**Background**

Warehouses want pallets put away and fetched at night without drivers. They need a driverless reach truck that stacks pallets in ordinary racking, in aisles where people also walk. The buildings are dry and indoors, with smooth concrete floors, and stay as they are: no wires, marks or reflectors are added. We expect to build 200 trucks a year.

**Goals**

- Carry 1,600 kg at a load centre of 600 mm.
- Stack at a fork height of 6 m: 1,600 kg up to 5 m and 1,300 kg at 6 m, with the load over the rack.
- Set a pallet on the floor wholly ahead of everything on which the truck stands.
- Raise a full load to 6 m within 30 s, and travel with it at 1.3 m/s.
- Pick up pallets that stand 40 mm off line sideways without shunting, and carry them leaning back by 3 degrees.
- Work for 3 hours between charges at 12 pallets an hour.

**Constraints**

- Pallets: EN 13698-1, 800 x 1,200 mm, entered from the 800 mm end.
- Doors and mezzanines are 3.6 m high. The truck must pass them, and lift its forks to 2 m beneath them.
- At most 1.6 m wide, 2.9 m long with the forks drawn in, and 4.0 t unladen.
- It parks laden on a ramp of 10 per cent.
- Forks must be exchangeable to ISO 2328 class 2. Charging points give 48 V and 100 A.
- Safety to ISO 3691-4, stability to ISO 22915-3.
- Works cost below 60,000 euros a truck, with at most 80,000 euros for all tooling.
- The maker is a mid-sized builder of warehouse machinery. It cuts, bends, machines, welds and paints, and buys castings, forgings, mouldings in plastic and rubber, gears, hydraulics and electronics from regional suppliers.

---

Sizes are in mm. Lengths run from the nose of the skirt towards the fork tips.

## What the load does to the truck

**1. Tipping governs, so the load travels drawn in.** The load wheels stand at 1,765. The load's centre is at 2,045 drawn in and 2,605 reached out, so its lever grows from 280 to 840. Reached out it tips with 1,600 x 9.81 x 0.84 = 13.2 kN m. Full speed is therefore allowed only with the mast in and the forks under 500. Otherwise the truck creeps at 0.3 m/s.

**2. The whole mast reaches.** The alternative is a fixed mast with a pantograph behind the forks. Its mast would carry the load 1,425 ahead of its own middle instead of 865: 22.4 kN m against 13.6. The moving mast wins, and the price is hoses that must cross the stroke. A stroke of 560 brings the fork shanks to 2,005, which is 70 beyond the leg tips at 1,935.

**3. The legs straddle the pallet.** The reach tracks leave 910 between them. An 800 pallet shifted by 50 has 5 to spare, which one standing 1 degree crooked uses up (600 x sin 1 = 10). The controller must therefore centre the shift before a pallet comes between the tracks, drawn in or lowered; that rule isn't in the model yet. The 1.6 m width limit lets the load wheels stand outside the tracks, on a track of 1,180.

**4. Ballast replaces length.** Two 196 kg steel slabs fill the corners beside the drive wheel. The 330 kg battery lies across the truck behind them. Both are low and far from the load wheels, and the 4 t limit has room for them.

## Six metres from under a 3.6 m door

**5. Three nested frames.** In a two-stage mast with full free lift, each travel is the frame's length less about 0.7 m of roller overlap. That gives roughly 2 x 2.8 = 5.6 m, which is too little. Here two outer rams lift the middle frame by 2,250 and chains double that for the inner frame. A central ram of 1,150 stroke lifts the carriage by 2,300. The total is 6,800, of which the first 2,300 leaves the mast's height unchanged.

**6. Rolled channels, 160 x 45 x 15, in S355.** A pair has a section modulus of 2 x 123,000 mm3, so the payload's 13.6 kN m gives 55 MPa. The flanges' bending under the rollers comes on top, and has yet to be worked out. Rolled section needs only sawing, drilling, tapping and welding. Folded plate would need machined roller paths.

**7. Ram areas set the order of lift.** I estimate 337 kg for carriage and forks, 311 for the inner frame and 381 for the middle one.
- The central 65 plunger carries 2 x 1,937 kg: 38 kN, or about 115 bar.
- The two 45 plungers carry 381 + 2 x 2,248 kg: 47.8 kN, or 150 bar.

The carriage thus rises first without a sequence valve. Relief is at 175 bar. At 300 mm/s of free lift the pump gives 30 l/min. At 250 mm/s of main lift it gives 24. Both take about 6 kW of oil power from an 8.6 kW motor.

## Holding a pallet that stands crooked

**8. Tilt on two high pins.** The load stands 760 ahead of the pivot, and the cylinder pushes 379 below it: 15.7 kN x 760 / 379 = 31.5 kN. A 63 bore gives 50 kN at 160 bar. The range is 2 degrees down and 4 up.

**9. Side shift on greased bronze.** The load presses the lower pad and pulls the hook pad with 38 kN each, and rests on the top pad with 16 kN. At a friction of 0.15 the shift needs 14 kN, and its cylinder gives 23.5 kN. The stroke is 50 each way. The face is ISO 2328 class 2, so the forks are bought. They are 540 over both, for the 600 between a pallet's outer blocks.

## One wheel that drives, steers and brakes

**10. Bought motor, gearbox, brake and wheel on the centre line.** Three points of support stand firmly without springs. At a rolling resistance of 2 per cent, 5.1 t needs 1.0 kN, or 165 N m at the 330 wheel; the motor and 20:1 gearbox give 500 N m. The 60 N m brake holds 60 x 20 / 0.165 = 7.3 kN. The ramp asks for 5.0 kN.

**11. Steering with torque in hand.** Turning the 140 wide tyre on the spot at its rated 2,500 kg takes about 0.6 x 24.5 kN x 0.035 m = 515 N m. The gear motor and ring gear give 900 N m at 30 degrees/s.

**12. A milled seat that is never welded.** Bearing and gears need a flat seat and a true centre distance of 171.25. Welding would move both. A separate 25 plate is milled in one set-up and bolted to the chassis on shims.

## Hoses, cables and senses

**13. A bow for the reach, pulleys for the lift.** Three hoses and a cable lie in a bow on a tray under the battery, which opens as the mast moves out. They then follow the chains over grooved pulleys and are clamped at each end of their runs.

**14. Three scanners and a safety edge.** One scanner sits in the nose and one in each leg tip. Each leg-tip scanner loses about 22 degrees along the flank to its wheel hood. A safety edge that ended before the hoods would leave them bare, 22 proud of it. So it runs on along both, 62 to 92 above the floor, under the scanners' windows, which begin at 130. A 3D camera on the mast, facing the nose, is to locate the truck. Twin-wire encoders measure reach and both lifts. A safety controller limits speed and load by them, and opens contactors and torque-off inputs by separate channels.

**15. A 48 V, 300 Ah battery.** It holds 14.4 kWh. Twelve lifts an hour take about 1 kWh. With 1.5 kW allowed for driving and electronics, 80 per cent of the charge lasts about 4.5 hours.

## What 200 a year and the tooling budget allow

**16. Weldments and formed sheet.** Castings for the frames and an injection-moulded cover would use up the tooling money.
- Plates, lugs and panels: laser-cut, drilled in jigs; thick pieces flame-cut.
- Uprights, tracks and bars: sawn.
- Pins, stubs, sheaves and ram ends: turned. Gears: hobbed and hardened.
- Front cover and deck: vacuum-formed ABS, which asks for draft and soft edges.
- Tank and pod: rotation-moulded HDPE, with a hand hole each.
- Bought: traction gearbox, brake, wheels, motors, pump, valves, small cylinders, mast rollers, chains, forks, battery and controllers.

## From weldment to moving truck

1. Weld and paint the chassis, the mast frames and the carriages.
2. Fit ballast, load wheels, drive seat, bearing, gearbox and motors.
3. Fit the reach cylinder, pump, tank, valves, battery and electronics tray.
4. Nest the frames with rams and carriage, screw on the bronze head shoes, then fit the main chains' sheaves.
5. Roll the mast into the legs, pin its cylinder and bolt on the end stops.
6. Connect chains, hoses and looms; add sensors, panels, covers and pod.
7. Bleed, calibrate and test every stop device.

For service, the battery slides out sideways. With the mast out, a rear panel opens onto fuses and controllers. The front cover comes off after six screws and its plugs.

## Does it meet the brief?

- **1,600 kg at 600:** met by the forks (1,000 kg each) and the lift force; the structure is to be proof-loaded.
- **Fork height 6 m:** met, 6.86 m.
- **Load over the rack:** estimated at 1,600 kg up to 5.5 m and about 1,525 kg at 6 m; to be tested.
- **Pallet ahead of the legs:** met, by 70.
- **6 m within 30 s:** about 22 s by pump flow; to be tested.
- **1.3 m/s laden:** 1.5 m/s by the drive, only drawn in and low; to be tested.
- **40 sideways, 3 degrees back:** met, 50 and 4.
- **3 hours of work:** estimated at 4.5; to be tested.
- **Pallet fit:** met, 540 over the forks.
- **3.6 m doors, forks at 2 m:** met, 3,503 high. With the forks at 2 m the backrest's top is at 3,205, and at the end of the free lift it stands at 3,565.
- **Width and length:** met, 2 x (715 + 58) = 1,546 wide and 2,573 long, both over the safety edge.
- **4.0 t:** my allowance is 3,050 kg, but a sum of the parts comes nearer 3,500. Both are under the limit; the truck must be weighed.
- **10 per cent ramp:** met by brake torque, and by grip with the mast in and the forks low (0.6 x 1,890 kg x 9.81 = 11.1 kN on the level). Nose uphill, even with the mass centre 1.5 m up, the wheel bears 1,890 - 0.1 x 5,100 x 1.5 / 1.445 = 1,360 kg and grips with 8.0 kN, against 5.0.
- **ISO 2328 forks, 48 V and 100 A charging:** met, by a class 2A face 407 high and a contact pad for that current.
- **No floor marks:** to be tested.
- **ISO 3691-4:** missed until the speed in turns is worked out from the safety edge's give; then to be tested.
- **ISO 22915-3:** estimated to tip forwards at 4.5 per cent of slope where 4 are asked, and sideways at about 6.5 where 6 are asked. Both rest on estimated masses, and the travelling tests aren't worked out. These sums must be done with weighed parts, and load chart or speed lowered if they fall short; then to be tested.
- **Cost and tooling:** not costed. Sawn channel, laser-cut weldments, formed covers and bought drive parts are meant to serve both, but parts, hours and moulds must be priced against 60,000 and 80,000 euros before release.

Three weak spots stay open. Stability at height depends on the safety controller holding the load chart, so that function's reliability must be proved. The mast may lean by 110 at full height; this must be measured, as the chart counts on no more.

The third is worse: in the 22 degrees that each wheel hood takes from its scanner, only the safety edge guards body and hood, and nothing yet makes the truck stop within the edge's give when it swings in a turn. As people walk beside the truck, this need is missed and holds up release: the speed in turns must be worked out from the edge's give, the response times and the braking, and then tested. The model doesn't have this limit yet.

design.py (build123d, millimetres) builds the pieces and their assembly, and ends with product, the parts list, where each made piece names the folder of its shop programs. Its other words: bodies: what moves as one, the first standing still; joins: how the copies of a body hold; joints: a tree, each at 0 in the pose drawn; flexible: thin and springy; stops: copies that meet at the end of a range; loops: pins that close a linkage; couples: gears, screws, belts and cables; rolls: how it runs on the floor; cables: drawn only; order: each copy with the way it comes from, and how far; show: about six seconds of the product at work; along: threaded on before the wire is fixed; carries: the load of its use; yearly: how many are made in a year; spec: the ratings, loads, sizes and flows of such a product; drives: what moves each axis; tools: tool points with their payload; unit: two parts of one bought reducer or screw. Part 1 of 7:

FILE: design.py
"""Driverless reach stacker: 1,600 kg at 600 mm, three-stage mast with full free lift, 48 V.

x runs across the truck, y from the nose of the skirt to the fork tips, z up. Plates, sections and covers keep the
truck's coordinates (those of the right-hand copy); turned and bought pieces stand on their own axis.
"""
import functools
import math

from build123d import *


X, Y, Z = Vector(1, 0, 0), Vector(0, 1, 0), Vector(0, 0, 1)
SIDES = (1, -1)  # copy 1 is on the right, copy 2 on the left
PITCH = {3: 0.5, 4: 0.7, 5: 0.8, 6: 1, 8: 1.25, 10: 1.5, 12: 1.75, 16: 2, 20: 2.5}
CLEAR = {3: 3.4, 4: 4.5, 5: 5.5, 6: 6.6, 8: 9, 10: 11, 12: 13.5, 16: 17.5, 20: 22}
EDGE_BREAK = 0.3  # at 45 degrees, on the cut edges of plates that lie open to the hand

# ---- Axes
STEER_RANGE = (-102, 78)
REACH_STROKE = 560
MAIN_STROKE = 2250  # of the side rams; the inner frame rises twice as far
FREE_STROKE = 1150  # of the central ram; the carriage rises twice as far
TILT_RANGE = (-2, 4)
SHIFT_STROKE = 50  # each way
PAYLOAD, LOAD_CENTRE = 1600, 600
# Load chart, reached out: 1,600 kg up to a fork height of 5.5 m, falling evenly to 1,400 kg at 6.86 m; reached in, 1,600 kg at any height. With the mast's lean
# (110 mm at most) the truck then stands on a slope of 4.5 %, where ISO 22915-3 asks 4. The safety controller holds it by load pressure, height and reach
# Speed: 1.5 m/s only reached in and with the forks under 500, where the drive wheel bears 1,890 kg or more and, with a grip of 0.6, brakes the truck in 0.72 m.
# Reached out or higher it creeps at 0.3 m/s: the wheel then bears 500 kg at least, and brakes it in 0.18 m. The scanners' fields add their response time to these

# ---- Chassis
BODY_X, BODY_Y = 635, 840  # half width; rear face of the body
FRAME_Z, SKIRT_TOP, SKIRT_T, SKIRT_END = 65, 325, 8, 290
NOSE_R, NOSE_TURN, CREASE_TURN, CHEEK_R, CHEEK_TURN, SKIRT_BEND_R, SKIRT_LAND = 1705, 13, 9, 500, 22, 20, 12
LEG_X, LEG_T, LEG_TOP, LEG_CAP_T, LEG_END = 500, 20, 295, 10, 1935
FLARE_Y, FLARE_R, FLARE_TURN = 1472, 135, 65
HOOD_X, HOOD_Y, HOOD_CHEEK_T, HOOD_T, HOOD_R, HOOD_TOP, HOOD_SLOPE, HOOD_LIP = 715, 1602, 15, 6, 160, 374, 28, 195
HOOD_NOTCH_Y, HOOD_NOTCH_Z, HOOD_FOOT = 1815, 195, 90
HOOD_SCANNER_D, HOOD_SCANNER_BASE, HOOD_SCANNER_H, SCANNER_INSET, SCANNER_LAP = 60, 32, 86, 5, 18  # it stands in the notch, so far inside the hood's side and end
BULKHEAD_Y, BULKHEAD_T = 530, 20
BAY_Y = BULKHEAD_Y + BULKHEAD_T  # front of the battery bay
WEB_X, WEB_T = 215, 20
DRIVE_PLATE_Z, DRIVE_PLATE_T = 410, 25
DRIVE_Z = DRIVE_PLATE_Z + DRIVE_PLATE_T
FLOOR_T, WALL_T, PANEL_T = 10, 4, 3
FLOOR_Z = SKIRT_TOP + FLOOR_T
PANEL_X, PANEL_SEAM = BODY_X - PANEL_T, 732
SHELF_Z, SHELF_T = 600, 15  # pump shelf
TRAY_Z, TRAY_T, TRAY_X = 1000, 10, 580
BUMPER_Z, BUMPER_H, BUMPER_W = 60, 42, 58
WINDOW_X, WINDOW_Z, WINDOW_H, WINDOW_R, POCKET_Y, POCKET_T = 85, 105, 105, 6, 90, 6  # the nose scanner's window
EDGE_TRAVEL, NOSE_OPTIC = 30, 74  # the safety edge gives so far before the scanner is touched; the mirror's axis, from the pocket's back
NOSE_SCANNER_L = POCKET_Y + BUMPER_W - EDGE_TRAVEL
BALLAST_Z, BALLAST_BOLT_Z, BALLAST_EYE = 210, 290, (435, 350)  # a hoist draws each slab up through a hole over its centre of mass
BALLAST_X, BALLAST_Y, BALLAST_NOSE = (250, 612), 250, ((360, 110), (440, 110), (498, 146))  # its nose fills the skirt's corner, outside the duct
BATTERY_X, BATTERY_H, BATTERY_FOOT, SKID_Y, SKID_T = 540, 550, (576, 595, 775), (620, 750), 8  # the foot: half its length, front, rear
BATTERY_Z = FLOOR_Z + SKID_T
SINK_W, SINK_L, SINK_H, SINK_BASE, SINK_FAN_Z = 190, 176, 80, 8, 942  # a finned sink and a fan under each inverter
HATCH_X, HATCH_Z, HATCH_LAP = 520, (1035, 1275), 26  # the opening over the tray in the rear wall
DUCT_Y, LOOM_X, LOOM_Z, NOSE_DUCT_AT = 140, 230, 1130, (-150, 100)  # cable ways in drive plate and bulkhead
LEG_DUCT_X, LEG_DUCT_Z, HOOD_DUCT_X = 575, 105, 674  # the way to the scanners in the legs' tips

# ---- Wheels
DRIVE_Y, DRIVE_D, DRIVE_W = 320, 330, 140
LOAD_Y, LOAD_X, LOAD_D, LOAD_W, AXLE_D = 1765, 533, 285, 114, 45
AXLE_SET_BACK = 3  # its end stays so far inside the leg plate, off the reach track, as the welded hood strays by 2.5 at worst
WHEEL_BEARING_D, WHEEL_BEARING_W, WHEEL_BEARING_IN = 100, 25, 4  # 6309; sunk in the hub

# ---- Steering and traction
MODULE, RING_TEETH, PINION_TEETH, BACKLASH = 2.5, 117, 20, 0.15
STEER_X = -MODULE * (RING_TEETH + PINION_TEETH) / 2
SLEW_BORE, SLEW_D, SLEW_H, SLEW_RACE, SLEW_INNER_PCD, SLEW_OUTER_PCD, SLEW_HOLES = 115, 240, 28, 178, 139, 217, 12
DRIVE_SEAT_T, DRIVE_SEAT_SHIM, DRIVE_SEAT_BOLTS, DRIVE_SEAT_RIM = 25, 2, 270, 30  # its four bolts stand on a square
DRIVE_SEAT_Z = DRIVE_Z + DRIVE_SEAT_SHIM + DRIVE_SEAT_T
SLEW_Z, SLEW_PLAY, SLEW_WAY = DRIVE_SEAT_Z - 3, 0.16, SLEW_RACE + 14  # the floor of the bearing's recess, its play, and the hole under it
RING_Z, RING_H = SLEW_Z + SLEW_H, 43
MOTOR_Z, MOTOR_D, MOTOR_H, MOTOR_FOOT, MOTOR_PCD = RING_Z + RING_H, 200, 350, 16, 225
BRAKE_D, BRAKE_H, BRAKE_PCD, BRAKE_BORE, BRAKE_DISC_T = 165, 66.3, 145, 30, 11
COUNTER_X, HELICAL_RATIO, BEVEL_RATIO = 105, 4, 5
PINION_H, PINION_HUB, PINION_BORE, KEY_W, KEY_H, KEY_L = 66, (42, 23), 25, 8, 7, 63  # at the rated torque the key bears 75 MPa, the flanks 900
PINION_Z = MOTOR_Z + 1 - PINION_H
KEYWAY_R = PINION_BORE / 2 + 3.3  # DIN 6885
POST_Z, POST_D, POST_FACE, POST_H, POST_SPIGOT, POST_SEAT, STEER_PILOT, STEER_PLATE_T = DRIVE_SEAT_Z - 1, 50, 54, 102, 24, 6, 60, 15
STEER_Z = POST_Z + POST_H + STEER_PLATE_T
PUMP_AT, TANK_X, TANK_W, TANK_L, TANK_H, TANK_R, TANK_WALL = (400, 392), -430, 260, 270, 480, 30, 6
STRAP_Z, STRAP_H, STRAP_T = 780, 40, 2
TANK_THREAD, TANK_PITCH, TANK_THREAD_L, TANK_GASKET_D, TANK_GASKET_T, TANK_NUT = 42, 2, 24, 60, 2, (55, 12)  # suction port and breather: bulkhead fittings M42 x 2
FILTER_HOLE, FILTER_FLANGE, FILTER_FLANGE_T, FILTER_PCD = 104.7, 140, 8, 124  # for a hole saw of 4 1/8 inch; a hand sets both nuts through it
# The tank is filled with 27 l, to 435 over its foot, and the rams draw it down to 265. The 30 l/min of a lift flow at 1.0 m/s in suction hose and return tube.
OIL_BORE, SUCTION_HOSE, SUCTION_H, RETURN_H, SUCTION_Y = 25, 36, 65, 100, 503

# ---- Mast. The uprights are rolled channels, nested and open toward the middle.
RAIL_W, RAIL_FLANGE, RAIL_T, RAIL_PITCH = 160, 45, 15, 50
MAST_Y, OUTER_X = 1180, 355
MIDDLE_X, INNER_X, CARRIAGE_X = OUTER_X - RAIL_PITCH, OUTER_X - 2 * RAIL_PITCH, OUTER_X - 3 * RAIL_PITCH
MAST_BACK, MAST_FRONT = MAST_Y - RAIL_W / 2, MAST_Y + RAIL_W / 2
BASE_Z, BASE_T = 70, 25
OUTER_Z, MIDDLE_Z, INNER_Z = BASE_Z + BASE_T, BASE_Z + 2 * BASE_T, BASE_Z + 3 * BASE_T
OUTER_TOP, MIDDLE_TOP, INNER_TOP = 3055, 3480, 3400
ROLLER_D, ROLLER_W, ROLLER_BORE, ROLLER_RACE = 129.4, 27, 45, 40  # the front reach rollers press on their track with 710 MPa
STUB_D, STUB_COLLAR, STUB_SHOULDER, PLUG_D, PLUG_H, SHIM_T = 45, 56, 3, 20, 4, 0.5
MIDDLE_ROLLERS, INNER_ROLLERS, CARRIAGE_ROLLERS, REACH_ROLLERS = (190, 740), (225, 775), (230, 445, 660), (625, 1310)
# Sideways, each moving frame is guided at its foot by the plugs in its rollers, and at the head of the frame round it by four shoes
SHOE_W, SHOE_L, SHOE_T, SHOE_LIP, SHOE_PLAY, SHOE_Z = 50, 80, 8, 12, 0.5, (3010, 3285)
TRACK_Z, REACH_X, REACH_T, REACH_Y, REACH_TOP, REACH_STOP_L, REACH_STOP_T = 160, LEG_X - RAIL_PITCH, 20, 580, 245, 36, 25
CHEEK_T, TIE_Z, TIE_H, LOW_TIE_AT, GUSSET_Y = 15, (2330, 2772), 143, (880, 836), 848
TIE_Y, TIE_RISE, TIE_SECTION, TIE_LEAN = 871, 66, (100, 50, 6, 20), 55  # section: width, height, wall, corner radius
TOP_TIE_AT, TOP_SECTION, TOP_LEAN = (818, 3420), (140, 80, 6, 35), 30
HEAD_Y, HEAD_Z, HEAD_T, PAD_T = 898, 3062, 12, 20
RAM_BRACKET_Z, RAM_BRACKET_T, RAM_PLAY = 2400, 50, 1
RAM_RING_R, RAM_BLEND_R, RAM_WAIST_X, ANCHOR_SEAT = 50, 10, 265, (208, 984)  # the bracket's ring round the ram, and its corner beside the chain's anchor
MID_TIE_Z, UPPER_TIE_Z, U_TIE_T, U_TIE_X, U_TIE_Y, U_TIE_W = 1330, (2874, 3345), 50, 118, 916, 27  # the inner frame's ties
PIN_WAY_X, PIN_WAY_Y = 98, (1010, 1030)  # the upper ones widen so far, between these places, for the end of the free sheave's pin
MIDDLE_TIE_Z, MIDDLE_TIE_T = (780, 2366), 60  # the middle frame's stand behind the body and behind the outer frame's tie
CHAIN_X, CHAIN_T, MAIN_SHEAVE_AT, MAIN_PITCH_R, SHEAVE_BRACKET_T = 230, 18, (1015, 3390), 57, 25
FREE_SHEAVE_Z, FREE_PITCH_R, CABLE_PULLEY_Z, CABLE_PITCH_R = 1890, 80, 2110, 60
DEFLECTOR_D, DEFLECTOR_Y, DEFLECTOR_Z = 28, 80, 1960  # two rollers hold the carriage's cable off the free-lift chain
MAIN_GROOVE, FREE_GROOVE, CHAIN_PIN_HOLE = 33, 61, 8  # ISO 4347: between a sheave's flanges for LH1244 and for LH1288, and an anchor's hole for their pins
SHEAVE_BORE, SHEAVE_BEARING_D = 35, 72  # 3207, as wide as a mast roller
CHAIN_LUG_T, ANCHOR_LIFT = 25, 30  # an anchor stands so far over its plate, between two nuts that set the chain
GUARD_PIN_D, GUARD_PIN_L = 12, 80  # a pin over each main sheave and over the mast pulley keeps a slack chain or hose on it

# ---- Hoses over the mast: thermoplastic sheave hose to SAE 100R18, 210 bar, clamped with 1 % of stretch
# DN12 (least bend radius 89) feeds the central ram, and loses 4 bar at 30 l/min with HLP 32 oil at 20 C.
# Two DN6 (least bend radius 32) feed the selector valve on the carriage, and lose 21 bar at most each way.
LIFT_HOSE, LIFT_BEND, SMALL_HOSE, MAST_CABLE, GROOVE_RIB = 21, 100, 12, 8, 2
MAST_LINES, CARRIAGE_LINES = (LIFT_HOSE, SMALL_HOSE, SMALL_HOSE, MAST_CABLE), (SMALL_HOSE, SMALL_HOSE)  # from left to right, each in a groove of its own
MAST_PULLEY_AT, MAST_PITCH_R, LANE_X, SUPPLY_Y, HANGER_T = (968, 3190), 102, -158, 925, 12
CARRIAGE_LANE_X, CABLE_LANE_Y, CABLE_GRIP = -64.5, 955, 25
BOW_X, BOW_Y, BOW_CLAMP_X, BOW_TRAY_Z, BOW_TRAY_T = 150, 750, (-195, -160), 100, 5  # the middle of the bow that opens as the mast reaches out

# ---- Lift rams: displacement plungers in drawn tube, with a welded collar that holds the gland's ground seat.
# Laden, the central ram lifts at 116 bar and the side rams at 150, so the carriage goes up before the frames do.
# The controller slows each ram by its encoder before the ends of its stroke.
SIDE_RAM = dict(x=312, y=1018, foot=OUTER_Z, top=2937, end=HEAD_Z, rod=45, bore=60, seat=61, tube=70, flat=30, flange=102, pcd=86, seal=(55, 7), bleed=-90,
                stroke=MAIN_STROKE)
FREE_RAM = dict(x=0, y=1060, foot=INNER_Z, top=1735, end=1770, rod=65, bore=75, seat=76, tube=85, flat=38, flange=118, pcd=101, seal=(80, 10), bleed=-30,
                stroke=FREE_STROKE)
RAM_BASE_H, RAM_PORT_Z, COLLAR_H, GLAND_FLANGE, GLAND_NECK, GLAND_SPIGOT, GUIDE_H, GLAND_SCREWS = 80, 50, 20, 25, 10, 50, 25, 6
SEAL_Z, BLEED_Z = 20, 6  # over the collar: the rod seal's heel, and the bleed screw under it
WIPER_W, WIPER_H, WIPER_LIP, WIPER_MOUTH, WIPER_LAND = 4, 5, 7, 2.75, 3  # a groove like ISO 6195 type A, whose outer land stands clear of rod and lip
WIPER_Z = GLAND_FLANGE + GLAND_NECK - WIPER_LAND - WIPER_H
PORT_D, PORT_PITCH, PORT_DEPTH, PORT_FLAT, PORT_SEAL_T = 18, 1.5, 14, 36, 1.5  # ISO 9974-1 M18 x 1.5, on a milled face
WELD_GROOVE, COLLAR_LIP, LEAD_IN, LEAD_ANGLE, GUIDE_SPIGOT = 4, 15, 3.5, 15, (24, 5)
GLAND_PILOT, BORE_PLAY = 13.5, 0.8  # the gland fits the collar so deep; below, it clears the drawn bore as the guide does
CORD_D, CORD_DEPTH, CORD_ROOM, BACK_UP_T, BACK_UP_Z = 3, 2.3, 4, 1.4, -7  # a groove like ISO 3601-2 for an O-ring with one back-up ring, on its dry side
O_RING_Z = BACK_UP_Z - CORD_ROOM / 2
CHAIN_LUG_Z = FREE_RAM["top"] - COLLAR_H - CHAIN_LUG_T

# ---- Small cylinders, bought
REACH_CYLINDER = dict(bore=50, rod=30, tube=60, closed=775, pin=25, eye=30, neck=29, base=22, piston=40, gland=78)
TILT_CYLINDER = dict(bore=63, rod=30, tube=75, closed=180, pin=25, eye=30, neck=29, base=10, piston=18, gland=36)
SHIFT_CYLINDER = dict(bore=50, rod=25, tube=60, closed=290, pin=20, eye=25, neck=24, base=18, piston=32, gland=80)
LUG_T, LUG_H, LUG_R, SMALL_LUG_T, SMALL_LUG_H = 20, 55, 27, 15, 35
REACH_PIN_X, REACH_PIN_Y, REACH_PIN_Z = 300, (150, 930), OUTER_Z + LUG_H
CLIPS = {20: (19, 1.2, 1.3), 25: (23.9, 1.2, 1.3), 30: (28.6, 1.5, 1.6), 35: (33, 1.5, 1.6)}  # DIN 471: groove, ring, groove's width
CLIP_LUGS = {20: (4, 2.6, 2, 4, 3.6), 25: (4.4, 3, 2, 4, 4.2), 30: (5, 3.5, 2, 4, 4.2), 35: (5.6, 3.9, 2.5, 5, 5)}  # height, ring's back, hole, width, gap

# ---- Fork carriage: ISO 2328 class 2A, 407 high, with lips 16 wide and 13 high that slope at 20 degrees
FACE_Y, FACE_X, FACE_Z, FACE_H, FACE_T, LIP_W, LIP_H, LIP_ANGLE = 1405, 375, 96, 407, 20, 16, 13, 20
FACE_BACK, FACE_TOP = FACE_Y - FACE_T, FACE_Z + FACE_H
HOOK_W, HOOK_H, HOOK_T, HOOK_X, HOOK_PAD_W = 93, 50, 16, 300, 25
BAR_W, BAR_H, TILT_BAR_H, BAR_X, SLIDE_T, PAD_SINK = 60, 80, 100, 220, 8, 14.4
GREASE_X, GREASE_GROOVE = 66, (244, 4, 1.5)  # length, width, depth
BAR_Y = FACE_BACK - SLIDE_T - BAR_W - 0.5
BAR_Z = (FACE_Z + LIP_H + HOOK_T + 1, FACE_TOP - LIP_H - HOOK_T - SLIDE_T - TILT_BAR_H)
# The shifter hangs on its welded top hook, which has 9 to spare in its throat. Two milled lower hooks are bolted on afterwards, and set to their rails
# with a feeler gauge: in height by their wide holes (2.7 each way), in depth by shims.
HOOK_RAIL, HOOK_RAIL_Z, HOOK_RAIL_L, LOWER_HOOK_PLAY = 40, 150, 150, 1
LOWER_HOOK_X, LOWER_HOOK_W, LOWER_HOOK_H, LOWER_HOOK_LIP, LOWER_HOOK_PITCH, HOOK_SHIM_T, HOOK_WASHER_T = 310, 60, 36, 24, 30, 3, 8
HOOK_RAIL_Y = BAR_Y + (BAR_W - HOOK_RAIL) / 2
LOWER_HOOK_L = FACE_BACK - HOOK_SHIM_T - HOOK_RAIL_Y + LOWER_HOOK_PLAY / 2 + HOOK_T
BRACKET_T, TILT_CHEEK_T, PIVOT_AT, PIVOT_D, PIVOT_GAP, BUSH_D = 20, 40, (1285, 640), 30, 2.25, 34
TILT_CHEEK_X = CARRIAGE_X - BRACKET_T - PIVOT_GAP - TILT_CHEEK_T
PIVOT_LUG_X = TILT_CHEEK_X - PIVOT_GAP - BRACKET_T
BRACKET_TOOLING, CHEEK_TOOLING = ((1236, 270), (1225, 520)), ((1262, 300), (1258, 565))  # holes that hold the plates on the mill
SHIFTER_TOOLING = [(s * 290, z) for s in SIDES for z in (210, 400)]
PIN_SHIM_T = 2  # shims take up what welded lugs and frames stray in width
TILT_PIN_Y, TILT_PIN_Z = (BAR_Y + BAR_W / 2 - 195, BAR_Y + BAR_W / 2), BAR_Z[0] + BAR_H + LUG_H
SHIFT_PIN_X, SHIFT_Y, SHIFT_Z = (-95, 245), FACE_BACK - SMALL_LUG_H, BAR_Z[1] - SMALL_LUG_H
CHAIN_PLATE_Z, CHAIN_PLATE_T, CARRIAGE_TIE_Y, CARRIAGE_TIE_Z = 380, 40, (1185, 1205), (500, 600)
# The tilt cylinder pushes with 33 kN. Its lugs and the tilt cheeks have jaws that reach round their bars, and are welded all round with fillets of 10.
TILT_SHELF_Y, TILT_SHELF_Z, TILT_SHELF_W, TILT_SHELF_T = 1152, 161, 90, 50
JAW_L, JAW_TIP, JAW_ROOT, JAW_PLAY = 45, 12, 28, 0.5
NOTCH_W, FORK_NOTCHES, FORK_L, FORK_W, FORK_T, FORK_Z, HOOK_PLAY = 16.8, (120, 170, 220, 270), 1070, 100, 40, 20, 0.7
FORK_X = FORK_NOTCHES[2]  # 540 over the forks, for the 600 between the outer blocks of an EN 13698-1 pallet
PALLET_DECK, PALLET_EYE_DROP = 44, 48  # that pallet stands so high over the blades; the sensor's lens hangs under its screws and looks at the middle of it
REST_X, REST_TOP, REST_KNEE, REST_LEG_X, REST_FOOT, REST_D, REST_WALL, REST_R, REST_BAR_Z, REST_BAR_D = 470, 1250, 662, 340, 440, 30, 4, 70, 757, 16
REST_STAVES, REST_PITCH, REST_LOW_Z = 3, 157, 600  # no opening is wider than the 150 of ISO 3691-1
REST_POST_T, REST_POST_W, REST_POST_Z, REST_FOOT_W, REST_SCREW_Z = 15, 70, 230, 40, (255, 375, 415)
REST_POST_X = REST_LEG_X - REST_D / 2 - REST_POST_T
REST_Y = FACE_BACK - REST_D / 2

# ---- Covers
COVER_WALL, DECK_WALL, SEAM_Y, SEAM_GAP, DECK_Z = 3.5, 3.2, 330, 2, 1312
PAD_Z = DECK_Z - DECK_WALL - FLOOR_T
GROOVE_Y, STRIP_Z, STRIP_L, STRIP_H, STRIP_CAP, LIGHT_POST_T = 30, 440, 430, 32, 24, 12
LAMP_AT, LAMP_TURN = (520, 113, 405), 36.9
STOP_AT, STOP_WAY = (0, 142, 1214), Vector(0, -52, 68).normalized()
STAY_X, STAY_T, STAY_Z, COVER_BUFFER = 140, 12, (1240, 1280), 20  # two stays hold the cover's top and take a blow on the stop button
CLEAT_X, CLEAT_Y, CLEAT_Z, CLEAT_T = 596, 245, (470, 740), 20  # four cleats hold its sides
PANEL_FOOT, COVER_X = 332, PANEL_X - 0.5
DECK_SLEEVE_D, DECK_FLANGE, POD_SLEEVE_D, POD_FLANGE = 9, 1.5, 14, 2  # steel sleeves take the screws' preload off the plastic
# A row: x, y at the skirt, depth of the sunk panel, the heights between which it is upright, step of the brow, then the section's (y, z) from the brow to the rear
PANEL_MIDDLE = (9, (50, 1045), (108, 1188), (176, 1240), (400, DECK_Z), (640, DECK_Z), (750, 1370), (870, 1428))
PANEL_EDGE = (41, 12, 382, 760, 0, (100, 1092), (146, 1186), (206, 1236), (400, DECK_Z), (640, DECK_Z), (750, 1360), (870, 1404))
GROOVE_ROWS = [(x, 0, GROOVE_Y, 412, 930, *PANEL_MIDDLE) for x in (0, 26)]
PANEL_ROWS = [(50, 0, 12, 382, 760, *PANEL_MIDDLE), (372, *PANEL_EDGE)]
CHEEK_ROWS = [(418, 53, 0, 382, 760, 0, (100, 1092), (146, 1192), (206, 1244), (400, 1324), (640, 1376), (750, 1390), (870, 1398)),
              (520, 113, 0, 382, 760, 0, (156, 1082), (196, 1174), (242, 1222), (400, 1296), (640, 1348), (750, 1361), (870, 1369)),
              (645, 232, 0, 382, 760, 0, (270, 1040), (290, 1108), (310, 1138), (400, 1172), (640, 1216), (750, 1232), (870, 1246))]
COVER_ROWS = [GROOVE_ROWS, [GROOVE_ROWS[1], PANEL_ROWS[0]], [(-372, *PANEL_EDGE), *PANEL_ROWS], [PANEL_ROWS[1], CHEEK_ROWS[0]], CHEEK_ROWS]
COVER_EDGES = [(GROOVE_ROWS[1][0], 12), (PANEL_ROWS[0][0], 12), (PANEL_ROWS[1][0], 23), (CHEEK_ROWS[0][0], 23)]  # x, half the width of its blend
WING_X, WING_ARCH, WING_STEP = (130, 290), 48, (3, 10)  # the brow is a pair of wings: their lowest points and tips, the arch between them, how much prouder they stand there
PANEL_OUTLINE = [(216, SKIRT_TOP + 1), (216, 880, 1000), (266, 1104, 150), (314, 1174, 90), (640, 1239, 1500), (PANEL_SEAM - 1, 1250)]
BUTTON_Y, BUTTON_Z = 775, (1046, 992, 940, 888)
POD_X, POD_Y, POD_Z, POD_LEAN, POD_WALL, POD_EDGE, POD_FIELD, POD_BLEND = 160, (283, 745), (1388, 1692), 6, 6, 16, 7, 25
NECK_Y, NECK_SECTION, NECK_CAP_T, NECK_CABLE_Y, NECK_SPACER_D = 512, (250, 200, 5, 40), 6, 470, 20
POD_HATCH_D, POD_HATCH_Z, POD_LID = 104.7, 1490, 134  # a hand's way into the pod's back, for a hole saw of 4 1/8 inch
SCREEN_W, SCREEN_H, SCREEN_T, SCREEN_UP = 306, 252, 18, 146


# ======== Features that many pieces share

def facing(point, way, x_dir=None):
    """A place whose z points along way."""
    return Location(Plane(origin=point, z_dir=way, x_dir=x_dir))


def ring_of(centre, pcd, count, first=0):
    """Upright places on a bolt circle."""
    return [Pos(Vector(centre) + X.rotate(Axis.Z, first + 360 * k / count) * pcd / 2) for k in range(count)]


def both(corners):
    """A right half outline, completed by its mirror image."""
    return [*corners, *((-c[0], *c[1:]) for c in reversed(corners))]


def outline(corners):
    """A closed sketch through (u, v) or (u, v, corner radius)."""
    turn = sum(a[0] * b[1] - a[1] * b[0] for a, b in zip(corners, [*corners[1:], corners[0]]))
    with BuildSketch() as sketch:
        Polygon(*[c[:2] for c in (corners if turn > 0 else corners[::-1])], align=None)
        for u, v, *radius in corners:
            if radius:
                fillet(sketch.vertices().sort_by_distance((u, v, 0))[0], radius[0])
    return sketch.sketch


def oblong(u0, u1, v0, v1, radius=0):
    return [(u, v, radius) if radius else (u, v) for u, v in ((u0, v0), (u1, v0), (u1, v1), (u0, v1))]


def plate(normal, start, thickness, corners, mode=Mode.ADD):
    """Extrudes an outline in (y, z), (x, z) or (x, y) along the axis named, from start."""
    plane = {"x": Plane.YZ.offset(start), "y": Plane.XZ.offset(-start - thickness), "z": Plane.XY.offset(start)}[normal]
    extrude(plane * (outline(corners) if isinstance(corners, list) else corners), thickness, dir=plane.z_dir, mode=mode)


def block(x0, x1, y0, y1, z0, z1, radius=0, mode=Mode.ADD):
    plate("z", z0, z1 - z0, oblong(x0, x1, y0, y1, radius), mode)


def boss(places, d, height, start=0, mode=Mode.ADD):
    """Round bosses that rise along each place's z."""
    with Locations(*[at * Pos(0, 0, start) for at in places]):
        Cylinder(d / 2, height, align=(Align.CENTER, Align.CENTER, Align.MIN), mode=mode)


def holes(places, d, depth, start=0):
    """Holes that sink from start under each place, against its z."""
    boss(places, d, depth, -start - depth, Mode.SUBTRACT)


def blind(places, d, depth, start=0):
    """Blind holes that end in the drill's point."""
    with Locations(*[at * Pos(0, 0, -start) for at in places]):
        add(turned([(0, 0), (d / 2, 0), (d / 2, -depth), (0, -depth - 0.3 * d)]), mode=Mode.SUBTRACT)


def tapped(places, d, depth, start=0):
    """Blind metric threads: the core hole goes three pitches deeper."""
    blind(places, d - PITCH[d], depth + 3 * PITCH[d], start)
    holes(places, d, depth, start)


def turned(profile):
    """A solid of revolution about z through (radius, z)."""
    with BuildPart() as part:
        revolve(Plane.XZ * outline(profile), Axis.Z)
    return part.part


def sleeve(bore, d, length, edge=0.5):
    """The profile of a ring with broken outer edges."""
    return [(bore / 2, 0), (d / 2 - edge, 0), (d / 2, edge), (d / 2, length - edge), (d / 2 - edge, length), (bore / 2, length)]


def strip_section(path, thickness):
    """The edge view of a bent strip that starts along +u, its thickness toward +v. path: flats, and (angle, inner radius); + bends toward +v."""
    at, way, edges = Vector(0, thickness / 2), Vector(1, 0), []
    across = lambda: way.rotate(Axis.Z, 90) * thickness / 2
    edges.append(Edge.make_line(at - across(), at + across()))
    for step in path:
        if isinstance(step, tuple):
            pivot = Axis(at + across().normalized() * math.copysign(step[1] + thickness / 2, step[0]), Z)
            swing = lambda p, angle: pivot.position + (p - pivot.position).rotate(Axis.Z, angle)
            edges += [Edge.make_three_point_arc(p, swing(p, step[0] / 2), swing(p, step[0])) for p in (at - across(), at + across())]
            at, way = swing(at, step[0]), way.rotate(Axis.Z, step[0])
        else:
            edges += [Edge.make_line(p, p + way * step) for p in (at - across(), at + across())]
            at += way * step
    edges.append(Edge.make_line(at - across(), at + across()))
    return Face(Wire(edges))


def bent(plane, path, thickness, width):
    """A bent strip: its first flat lies on the plane, along x, and it is width wide along y."""
    extrude(plane * (Plane.XZ * strip_section(path, thickness)), width, dir=plane.y_dir)


def channel():
    """The mast's rolled channel, its back on v = 0."""
    half = RAIL_W / 2
    return outline(both([(half, 0), (half, RAIL_FLANGE), (half - RAIL_T, RAIL_FLANGE), (half - RAIL_T, RAIL_T)]))


def hollow_section(width, height, wall, radius, filled=False):
    with BuildSketch() as sketch:
        RectangleRounded(width, height, radius)
        if not filled:
            RectangleRounded(width - 2 * wall, height - 2 * wall, radius - wall, mode=Mode.SUBTRACT)
    return sketch.sketch


def pulley_width(lines):
    return sum(d + 1 + GROOVE_RIB for d in lines) + GROOVE_RIB


def lanes(lines, middle=0):
    """Where each line lies across a grooved pulley."""
    return [middle - pulley_width(lines) / 2 + pulley_width(lines[:k]) + (d + 1) / 2 for k, d in enumerate(lines)]


sin, cos, tan = (lambda a, f=f: f(math.radians(a)) for f in (math.sin, math.cos, math.tan))

# ======== Paths of the bent strips

_turns = [(NOSE_TURN, NOSE_R), SKIRT_LAND, (CREASE_TURN, SKIRT_BEND_R), SKIRT_LAND, (CHEEK_TURN, CHEEK_R)]
_corner = 90 - NOSE_TURN - CREASE_TURN - CHEEK_TURN
_run, _heading = Vector(), 0  # along the skirt's outer face, from the nose
for _step in [*_turns, (_corner, SKIRT_BEND_R)]:
    _angle, _chord = (_step[0], 2 * (_step[1] + SKIRT_T) * sin(_step[0] / 2)) if isinstance(_step, tuple) else (0, _step)
    _run, _heading = _run + X.rotate(Axis.Z, _heading + _angle / 2) * _chord, _heading + _angle
_land = (BODY_X - _run.X) / sin(_corner)  # the flat that brings the corner out to the body's width
_half = [*_turns[1:], _land, (_corner, SKIRT_BEND_R), SKIRT_END - _run.Y - _land * cos(_corner)]
SKIRT_PATH = [*_half[::-1], (2 * NOSE_TURN, NOSE_R), *_half]
SKIRT_PLANE = Plane((BODY_X, SKIRT_END, FRAME_Z), x_dir=-Y, z_dir=-X)
FLARE_PATH = [60, (FLARE_TURN, FLARE_R)]
FLARE_PLANE = Plane((BODY_X - SKIRT_T, FLARE_Y - FLARE_PATH[0], FRAME_Z), x_dir=Y, z_dir=X)
HOOD_CENTRE = (LEG_END - HOOD_R, HOOD_TOP - HOOD_R)
HOOD_KNEE_R = 18
_slope = (HOOD_CENTRE[0] - HOOD_R * sin(HOOD_SLOPE) - HOOD_Y) / cos(HOOD_SLOPE)
HOOD_KNEE = HOOD_CENTRE[1] + HOOD_R * cos(HOOD_SLOPE) - _slope * sin(HOOD_SLOPE)
_setback = HOOD_KNEE_R * tan(45 - HOOD_SLOPE / 2)
HOOD_PATH = [HOOD_KNEE - FRAME_Z - _setback, (90 - HOOD_SLOPE, HOOD_KNEE_R - HOOD_T), _slope - _setback, (90 + HOOD_SLOPE, HOOD_R - HOOD_T),
             HOOD_CENTRE[1] - HOOD_LIP]
HOOD_PLANE = Plane((LEG_X + LEG_T, HOOD_Y, FRAME_Z), x_dir=Z, z_dir=Y)
HOOD_W = HOOD_X - HOOD_CHEEK_T - LEG_X - LEG_T
POCKET_FRONT = 10.45  # where the pocket's walls meet the skirt
POCKET_PATH = [POCKET_Y - POCKET_FRONT - POCKET_T, (90, POCKET_T), 2 * (WINDOW_X - POCKET_T), (90, POCKET_T), POCKET_Y - POCKET_FRONT - POCKET_T]
POCKET_PLANE = Plane((WINDOW_X + POCKET_T, POCKET_FRONT, WINDOW_Z + WINDOW_H), x_dir=Y, z_dir=-X)
STRAP_FOOT, STRAP_R = 34, 3
_side = TANK_L - TANK_R - STRAP_R - STRAP_T
STRAP_PATH = [STRAP_FOOT, (90, STRAP_R), _side, (-90, TANK_R), TANK_W - 2 * TANK_R, (-90, TANK_R), _side, (90, STRAP_R), STRAP_FOOT]
STRAP_PLANE = Plane((TANK_X - TANK_W / 2 - STRAP_T - STRAP_R - STRAP_FOOT, BULKHEAD_Y, STRAP_Z), x_dir=X, z_dir=-Y)

# ======== Where units and screws stand. A screw's place is the middle of the face under its head.

STEER_AT = Vector(0, DRIVE_Y, 0)
PINION_AT = Vector(STEER_X, DRIVE_Y, 0)
WHEEL_AT = facing((0, DRIVE_Y, DRIVE_D / 2), -X)
LOAD_AT = facing((LOAD_X, LOAD_Y, LOAD_D / 2), X)
LAMP_WAY = (-Y).rotate(Axis.Z, LAMP_TURN)
LAMPS = [facing((s * LAMP_AT[0], *LAMP_AT[1:]), (s * LAMP_WAY.X, LAMP_WAY.Y, 0), Z) for s in SIDES]
LAMP_LEADS = [at * Pos(0, s * 30, 0) for s, at in zip(SIDES, LAMPS)]
SCREEN_AT = Pos(0, POD_Y[0], POD_Z[0]) * Rot(90 - POD_LEAN, 0, 0) * Pos(0, SCREEN_UP, 0)
BEACON_AT = Pos(0, NECK_Y, POD_Z[1])
NOSE_SCANNER_AT = facing((0, POCKET_Y, WINDOW_Z + 4), -Y, X)
HOOD_SCANNERS = [Pos(s * (HOOD_X - SCANNER_INSET - HOOD_SCANNER_D / 2), LEG_END - SCANNER_INSET - HOOD_SCANNER_D / 2, HOOD_FOOT + SKIRT_T) for s in SIDES]
VALVE_AT = facing((0, BULKHEAD_Y, 1030), -Y, X)
FAN_AT = facing((-230, BODY_Y, 1200), -Y, X)
POD_HATCH_AT = facing((0, POD_Y[1], POD_HATCH_Z), Y, X)
ISOLATOR_AT = facing((-BODY_X, BUTTON_Y, 900), -X, Z)
STEER_SENSOR_AT = Pos(0, DRIVE_Y - 170, DRIVE_SEAT_Z)
CHARGER_AT = facing((-BODY_X, BUTTON_Y, 520), -X, Z)
TIE_CROWN = TIE_RISE + (TIE_SECTION[0] / 2 - TIE_SECTION[3]) * sin(TIE_LEAN) + (TIE_SECTION[1] / 2 - TIE_SECTION[3]) * cos(TIE_LEAN) + TIE_SECTION[3]
TIE_FRONT = TIE_Y + (TIE_SECTION[0] / 2 - TIE_SECTION[3]) * cos(TIE_LEAN) + (TIE_SECTION[1] / 2 - TIE_SECTION[3]) * sin(TIE_LEAN) + TIE_SECTION[3]
CAMERA_Z, CAMERA_STAY_T = TIE_Z[0] + TIE_CROWN, 25
CAMERA_AT = Pos(0, 795, CAMERA_Z + 6)
PALLET_CAMERA_AT = Pos(0, 1340, FACE_TOP - LIP_H) * Rot(0, 0, 180)
HEIGHT_ENCODER_AT = Pos(-322, 948, RAM_BRACKET_Z + RAM_BRACKET_T)
WIRE_ENCODERS = [facing((OUTER_X + CHEEK_T / 2, BAY_Y, 236), Y, X), Pos(82, 1048, MID_TIE_Z + U_TIE_T) * Rot(0, 0, 90)]
CARRIAGE_BOX_AT, SELECTOR_AT = (facing((x, CARRIAGE_TIE_Y[1], sum(CARRIAGE_TIE_Z) / 2), Y, X) for x in (58, -54))
CLAMP_H, CLAMP_BRACKET_T = 25, 10  # a clamp holds the hoses at each end of the bow and of their run over a pulley
JUNCTION_BOX_AT = WIRE_ENCODERS[1] * Pos(0, -8, -U_TIE_T) * Rot(180, 0, 0)
SOCKET_D, SOCKET_L, SOCKET_PITCH, CARRIAGE_BOX, JUNCTION_BOX = 12, 12, 24, (72, 70, 56), (60, 50, 34)  # M12 sockets to IEC 61076-2, with room for their plugs
# Below: feed, tilt stroke, shift stroke; left fork tip, pallet, right fork tip. On top: selector valve, camera, slack chain.
CARRIAGE_SOCKETS = [facing((k * SOCKET_PITCH, s * (CARRIAGE_BOX[1] / 2 + SOCKET_L), 30 + row * SOCKET_PITCH / 2), Y * s)
                    for s, row in ((1, -1), (1, 1), (-1, 0)) for k in (-1, 0, 1)]
JUNCTION_SOCKETS = [Pos(-s * SOCKET_PITCH / 2, t * SOCKET_PITCH / 2, JUNCTION_BOX[2] + SOCKET_L) for s in SIDES for t in SIDES]  # in, out, encoder, switch
SWITCH_W, SWITCH_L, SWITCH_H, LOW_FORKS, WIRE_PITCH = 20, 60, 22, 500, 14
SAFETY_SWITCHES = [facing((REACH_X - REACH_T / 2, BAY_Y, REACH_TOP - 33), Y, Z),  # mast reached in: sees the reach side's end
                   Pos(-120, 1070, OUTER_Z),  # frames down: sees the inner foot
                   facing((INNER_X - RAIL_FLANGE - 17, MAST_BACK + CLAMP_BRACKET_T, INNER_Z + LOW_FORKS - FORK_Z - FORK_T), Y, -Z)]  # forks low: sees the carriage bracket
SWITCH_FEET = [Pos(s * 22, 0, SWITCH_H - 6) for s in SIDES]
PALLET_SWITCH_AT = facing((0, FACE_Y, FORK_Z + FORK_T + PALLET_DECK / 2 + PALLET_EYE_DROP), Y, X)
CABLE_GRIPS = [facing((0, CABLE_LANE_Y + CABLE_GRIP, MID_TIE_Z + U_TIE_T / 2), -Y, X), facing((0, CARRIAGE_TIE_Y[0], CARRIAGE_TIE_Z[1] - 20), -Y, X)]
STAY_AT = facing(Vector(STOP_AT) + X * STAY_X - STOP_WAY * (COVER_WALL + COVER_BUFFER + 2.4), STOP_WAY, X)
CLAMP_BRACKET_X = INNER_X - RAIL_FLANGE + LANE_X  # half its length
MAST_CLAMPS = [Pos(LANE_X, SUPPLY_Y, LOW_TIE_AT[1] + TIE_SECTION[0] / 2 + CLAMP_BRACKET_T) * Rot(0, 0, 180), Pos(LANE_X, MAST_PULLEY_AT[0] + MAST_PITCH_R, 820),
               Pos(LANE_X, SUPPLY_Y, TIE_Z[1] + TIE_CROWN + CLAMP_BRACKET_T) * Rot(0, 0, 180),
               facing((BOW_CLAMP_X[1], BOW_Y + LIFT_BEND, OUTER_Z + CLAMP_BRACKET_X), X, -Z),
               facing((BOW_CLAMP_X[0], BOW_Y - LIFT_BEND, BOW_TRAY_Z + BOW_TRAY_T + CLAMP_BRACKET_X), X, -Z)]
CARRIAGE_CLAMPS = [Pos(CARRIAGE_LANE_X, FREE_RAM["y"] - s * FREE_PITCH_R, z) for s, z in zip(SIDES, (MID_TIE_Z + U_TIE_T, CARRIAGE_TIE_Z[1]))]
UNITS = {  # on the electronics tray: x, y, width, length, height, power studs, signal plugs
    "Fuse holder": (-530, 620, 40, 120, 45, 2, 0), "Contactor": (-466, 620, 84, 120, 100, 2, 1), "Pump fuse": (-530, 746, 40, 120, 45, 2, 0),
    "Pump contactor": (-466, 746, 84, 120, 100, 2, 1), "Traction inverter": (-330, 685, 165, 232, 95, 5, 2),
    "Pump inverter": (-130, 685, 165, 232, 95, 5, 2), "Steering controller": (50, 685, 130, 180, 55, 5, 2), "Converter": (190, 685, 100, 170, 50, 2, 1),
    "Computer": (340, 685, 150, 210, 60, 0, 4), "Safety controller": (490, 635, 130, 130, 70, 0, 4),
    "Converter fuse": (-230, 685, 26, 110, 40, 2, 0), "Steering fuse": (-31, 685, 26, 110, 40, 2, 0)}
UNIT_AT = {name: Pos(x, y, TRAY_Z + TRAY_T) for name, (x, y, *_) in UNITS.items()}
SINKS = [Pos(UNITS[name][0], (BAY_Y + BODY_Y - WALL_T) / 2, TRAY_Z) * Rot(180, 0, 0) for name in ("Traction inverter", "Pump inverter")]
SINK_FANS = [facing((at.position.X, BODY_Y - WALL_T, SINK_FAN_Z), -Y, X) for at in SINKS]
BOARD_W, BOARD_L, BOARD_T, BOARD_INSET, STANDOFF_H = 100, 70, 1.6, 5, 10
BOARD_AT = Pos(490, 765, TRAY_Z + TRAY_T + STANDOFF_H)
BOARD_PLUGS = [(x, y) for y, row in ((-24, (-28, 0, 28)), (24, (-30, -10, 10, 30))) for x in row]  # supply, computer, safety controller, fan, lamps, light strip, beacon
BOARD_HOLES = [(s * (BOARD_W / 2 - BOARD_INSET), t * (BOARD_L / 2 - BOARD_INSET)) for s in SIDES for t in SIDES]


def unit_feet(name):
    """Four screws hold an inverter, two a lighter unit."""
    width, length = UNITS[name][2:4]
    return [Pos(s * (width / 2 - 12), t * (length / 2 - 9), 6) for s in SIDES for t in SIDES if "inverter" in name or s == t]


def unit_terminals(name):
    """The tops of a unit's studs (plus, minus, U, V, W, or in and out) and of its plugs."""
    width, length, height, studs, plugs = UNITS[name][2:]
    row = length / 2 - 34
    if studs == 2:
        return [Vector((22 - width / 2) * plugs, s * row, height) for s in (-1, 1)], [Vector(width / 2 - 20, row - 4, height)] * plugs
    return [Vector((k - 2) * (width - 28) / 4, -row, height) for k in range(studs)], [Vector((k - (plugs - 1) / 2) * width / (plugs + 0.5), row - 4, height)
        for k in range(plugs)]


def on(places, feet):
    return [at * foot for at in places for foot in feet]


def mirrored(places):
    """The places, then their counterparts on the left."""
    flip = lambda v: Vector(-v.X, v.Y, v.Z)
    return [*places, *(facing(flip(at.position), flip(Plane(at).z_dir)) for at in places)]


NOSE_SCANNER_FEET = [Pos(s * 68, 48, 6) for s in SIDES]
HOOD_SCANNER_FEET = [facing((0, s * 18, -SKIRT_T), -Z) for s in SIDES]
SCREEN_FEET = [Pos(s * 130, t * 110, 0) for s in SIDES for t in SIDES]
BEACON_FEET = [Pos(0, s * 45, 0) for s in SIDES]
CAMERA_FEET = [Pos(s * 46, 0, 6) for s in SIDES]
ENCODER_FEET = [Pos(s * 42, 0, 6) for s in SIDES]
HEIGHT_ENCODER_FEET = [Pos(42, s * 20, 6) for s in SIDES]
CHARGER_FEET = [Pos(s * 85, 0, 10) for s in SIDES]
VALVE_FEET = [Pos(s * 115, t * 35, 12) for s in SIDES for t in SIDES]
FAN_FEET, SINK_FAN_FEET = ([Pos(s * pitch / 2, t * pitch / 2, -WALL_T) * Rot(180, 0, 0) for s in SIDES for t in SIDES] for pitch in (105, 71.5))
SINK_FEET = [Pos(s * (SINK_W / 2 - 10), t * 60, SINK_BASE) for s in SIDES for t in SIDES]
POD_HATCH_FEET = [Pos(s * 52, t * 52, 0) for s in SIDES for t in SIDES]
SELECTOR_FEET = [Pos(s * 42, -33, 6) for s in SIDES]
CLAMP_FEET, CARRIAGE_CLAMP_FEET = ([Pos(s * x, y, CLAMP_H) for s in SIDES] for x, y in ((22, 30), (11, 55)))
SLIDE_FEET = [Pos(s * 140, 0, SLIDE_T) for s in SIDES]
SLIDES = [facing((0, BAR_Y + BAR_W, BAR_Z[0] + BAR_H / 2), Y, X), Pos(0, BAR_Y + BAR_W / 2, BAR_Z[1] + TILT_BAR_H)]
HOOK_SLIDE = facing((0, BAR_Y, FACE_TOP - LIP_H - HOOK_H + HOOK_PAD_W / 2), -Y, X)
LOWER_HOOKS = [facing((s * LOWER_HOOK_X, FACE_BACK - HOOK_SHIM_T, HOOK_RAIL_Z - LOWER_HOOK_PLAY - LOWER_HOOK_H / 2), -Y, X) for s in SIDES]
LOWER_HOOK_FEET = [Pos(s * LOWER_HOOK_PITCH / 2, 0, LOWER_HOOK_L) for s in SIDES]
NIPPLES = [facing((GREASE_X, BAR_Y, SLIDES[0].position.Z), -Y), Pos(GREASE_X, SLIDES[1].position.Y, FACE_TOP - LIP_H),
           facing((GREASE_X, FACE_BACK - HOOK_W, HOOK_SLIDE.position.Z), -Y)]  # one for each loaded pad
SKIDS = [Pos(0, y, FLOOR_Z) for y in SKID_Y]
SKID_FEET = [Pos(x, 0, SKID_T) for x in (-480, 0, 480)]
POSTS = [Pos(PINION_AT + (dx, dy, POST_Z)) for dx, dy in ((-20, 85), (-20, -85), (-88, 0))]

NOSE_PINS = [facing((s * (NOSE_R + SKIRT_T) * sin(9), (NOSE_R + SKIRT_T) * (1 - cos(9)), BUMPER_Z + BUMPER_H / 2), (s * sin(9), -cos(9), 0)) for s in SIDES]
BUMPER_PINS = [facing((BODY_X, y, BUMPER_Z + BUMPER_H / 2 + 6), X) for y in (400, 880, 1360)]
HOOD_PINS = [facing((HOOD_X, y, (FRAME_Z + HOOD_FOOT) / 2), X) for y in (1640, 1870)]

SEAT_BOLTS = ring_of(STEER_AT + Z * DRIVE_SEAT_Z, DRIVE_SEAT_BOLTS / cos(45), 4, 45)
SEAT_TOOLING = [Pos(STEER_AT + (s * 85, t * 150, DRIVE_SEAT_Z)) for s in SIDES for t in SIDES]  # holes that hold the drive seat on the mill
LEG_TOOLING = [facing((LEG_X + LEG_T, y, TRACK_Z + s * 40), X) for y in (700, 1540) for s in SIDES]  # hold the leg plate on the router; the reach track covers them
BASE_TOOLING = [Pos(s * 395, y, OUTER_Z) for s in SIDES for y in (650, 1220)]  # hold the mast base on the router
SLEW_SCREWS = ring_of(STEER_AT + Z * (RING_Z - 8.6), SLEW_OUTER_PCD, SLEW_HOLES, 15)
GEAR_SCREWS = ring_of(STEER_AT + Z * MOTOR_Z, SLEW_INNER_PCD, SLEW_HOLES)
MOTOR_SCREWS = ring_of(STEER_AT + Z * (MOTOR_Z + MOTOR_FOOT), MOTOR_PCD, 4, 45)
BRAKE_SCREWS = ring_of(STEER_AT + Z * (MOTOR_Z + MOTOR_H + BRAKE_H), BRAKE_PCD, 3, 90)
WHEEL_BOLTS = on([WHEEL_AT], ring_of((0, 0, 10), 120, 6))
POST_SCREWS = [at * Pos(0, 0, POST_H + STEER_PLATE_T) for at in POSTS]
STEER_SCREWS = [at * Rot(180, 0, 0) for at in ring_of(PINION_AT + Z * (STEER_Z - STEER_PLATE_T), 92, 4, 45)]
PUMP_SCREWS = ring_of((*PUMP_AT, SHELF_Z + SHELF_T + 15), 220, 4, 45)
PUMP_FEET = [Pos(s * 53, s * 28, -20) * Rot(180, 0, 0) for s in SIDES]
SUCTION_CLIPS = [Pos(s * 75, SUCTION_Y, DRIVE_Z) for s in SIDES]
FILTER_FEET = ring_of((0, 0, FILTER_FLANGE_T), FILTER_PCD, 6)
STRAP_SCREWS = [facing((TANK_X + s * (TANK_W / 2 + 24), BULKHEAD_Y - STRAP_T, STRAP_Z + STRAP_H / 2), -Y) for s in SIDES]
BALLAST_BOLTS = [facing((x, BAY_Y, BALLAST_BOLT_Z), Y) for x in (400, 462)]
BATTERY_SCREWS = [Pos(s * (BATTERY_X + 20), y, BATTERY_Z + FLOOR_T) for s in SIDES for y in SKID_Y]
HATCH_SCREWS = [facing((x, BODY_Y + WALL_T, z - s * HATCH_LAP / 2), Y) for x in (20 - HATCH_X, 0, HATCH_X - 20) for s, z in zip(SIDES, HATCH_Z)]
TRAY_SCREWS = [Pos(s * (TRAY_X - 15), y, TRAY_Z + TRAY_T) for s in SIDES for y in (566, 800)]
UNIT_SCREWS = [at for name in UNITS for at in on([UNIT_AT[name]], unit_feet(name))]
BUFFERS = [facing((s * (REACH_X - 15), BAY_Y, TRACK_Z), Y) for s in SIDES]
STOP_SCREWS = [Pos(LEG_X - 28, LEG_END - REACH_STOP_L / 2, TRACK_Z + RAIL_W / 2 + REACH_STOP_T)]
AXLE_SCREW_R = 14  # off the axle's middle, so that it keys the axle to its cap
AXLE_SCREW = facing((HOOD_X + PANEL_T, LOAD_Y, LOAD_D / 2 - AXLE_SCREW_R), X)
CLEAT_SCREWS = [facing((BODY_X, CLEAT_Y, z), X) for z in CLEAT_Z]
CAP_SCREWS = [facing((HOOD_X + PANEL_T, LOAD_Y, LOAD_D / 2 + s * 36), X) for s in SIDES]
EDGE_SCREWS = [facing((BODY_X, BULKHEAD_Y + BULKHEAD_T / 2, z), X) for z in (380, 760, 1130)]
POST_PANEL_SCREWS = [facing((BODY_X, 300, z), X) for z in (470, 970)]
STRIP_PANEL_SCREWS = [facing((BODY_X, BODY_Y - WALL_T - 10, z), X) for z in (380, 760, 1170)]
DECK_SCREWS = [Pos(s * 320, y, DECK_Z) for s in SIDES for y in (450, 600)]
NECK_SCREWS = [Pos(s * 34, NECK_Y, POD_Z[0] + POD_WALL) for s in SIDES]
LIGHT_SCREWS = [facing((0, GROOVE_Y - 6, STRIP_Z + z), -Y) for z in (20, STRIP_L - 20)]
REST_SCREWS = [facing((s * (REST_POST_X + REST_POST_T + REST_FOOT_W / 2), FACE_BACK - REST_FOOT_W, z), -Y) for s in SIDES for z in REST_SCREW_Z]
FORK_SCREWS = [Pos(s * FORK_X, FACE_Y - FACE_T / 2, FACE_TOP + 42) for s in SIDES]
MAIN_ANCHORS = [Pos(CHAIN_X, MAIN_SHEAVE_AT[0] - MAIN_PITCH_R, RAM_BRACKET_Z + RAM_BRACKET_T), Pos(CHAIN_X, MAIN_SHEAVE_AT[0] + MAIN_PITCH_R, INNER_Z)]
FREE_ANCHORS = [Pos(0, FREE_RAM["y"] - FREE_PITCH_R, CHAIN_LUG_Z + CHAIN_LUG_T), Pos(0, FREE_RAM["y"] + FREE_PITCH_R, CHAIN_PLATE_Z + CHAIN_PLATE_T)]
SLACK_SWITCHES = [*mirrored([MAIN_ANCHORS[0] * Pos(28, -10, 0)]), FREE_ANCHORS[1] * Pos(42, 2, 0)]
MAIN_STUB = facing((MIDDLE_X - RAIL_FLANGE, *MAIN_SHEAVE_AT), -X)
AXLE_COLLAR = 2
PULLEY_AXLE_AT = facing((LANE_X - pulley_width(MAST_LINES) / 2 - AXLE_COLLAR - 0.2, *MAST_PULLEY_AT), X)
CHAIN_GUARD = Pos(SHEAVE_BRACKET_T, 0, MAIN_PITCH_R + (CHAIN_T + GUARD_PIN_D) / 2 + 3) * MAIN_STUB
HOSE_GUARD = Pos(-HANGER_T, 0, MAST_PITCH_R + (LIFT_HOSE + GUARD_PIN_D) / 2 + 1.5) * PULLEY_AXLE_AT
CARRIAGE_STOP_T, CARRIAGE_STOP_H, CARRIAGE_OVERRUN = 25, 40, 15
CARRIAGE_STOPS = [facing((s * (INNER_X - RAIL_T), MAST_Y, CARRIAGE_ROLLERS[-1] + 2 * FREE_STROKE + (ROLLER_D + CARRIAGE_STOP_H) / 2 + CARRIAGE_OVERRUN), -X * s, Y)
                  for s in SIDES]
CARRIAGE_STOP_FEET = [Pos(s * 24, 0, CARRIAGE_STOP_T) for s in SIDES]
HEAD_SHOES = [facing((s * x, MAST_Y + t * RAIL_W / 2, z), Y * t, -X * s) for x, z in zip((OUTER_X, MIDDLE_X), SHOE_Z) for s in SIDES for t in SIDES]
SHOE_FEET = [Pos(10, s * 25, SHOE_T) for s in SIDES]  # in line with the web, clear of the rollers' track
EDGE_DUCT = facing((0, 0, BUMPER_Z + BUMPER_H / 2), -Y)


def stubs(x, heights):
    return [facing((x, MAST_Y, z), X) for z in heights]


REACH_STUBS = [facing((REACH_X, y, TRACK_Z), X) for y in REACH_ROLLERS]


def ram_at(ram, z, side=1):
    return Pos(side * ram["x"], ram["y"], z)


def bleed_at(ram):
    """On the rim of a gland that stands on z = 0."""
    way = X.rotate(Axis.Z, ram["bleed"])
    return facing(way * ram["flange"] / 2 + Z * BLEED_Z, way, Z)


def guide_top(ram):
    return ram["top"] - GLAND_SPIGOT - ram["stroke"]
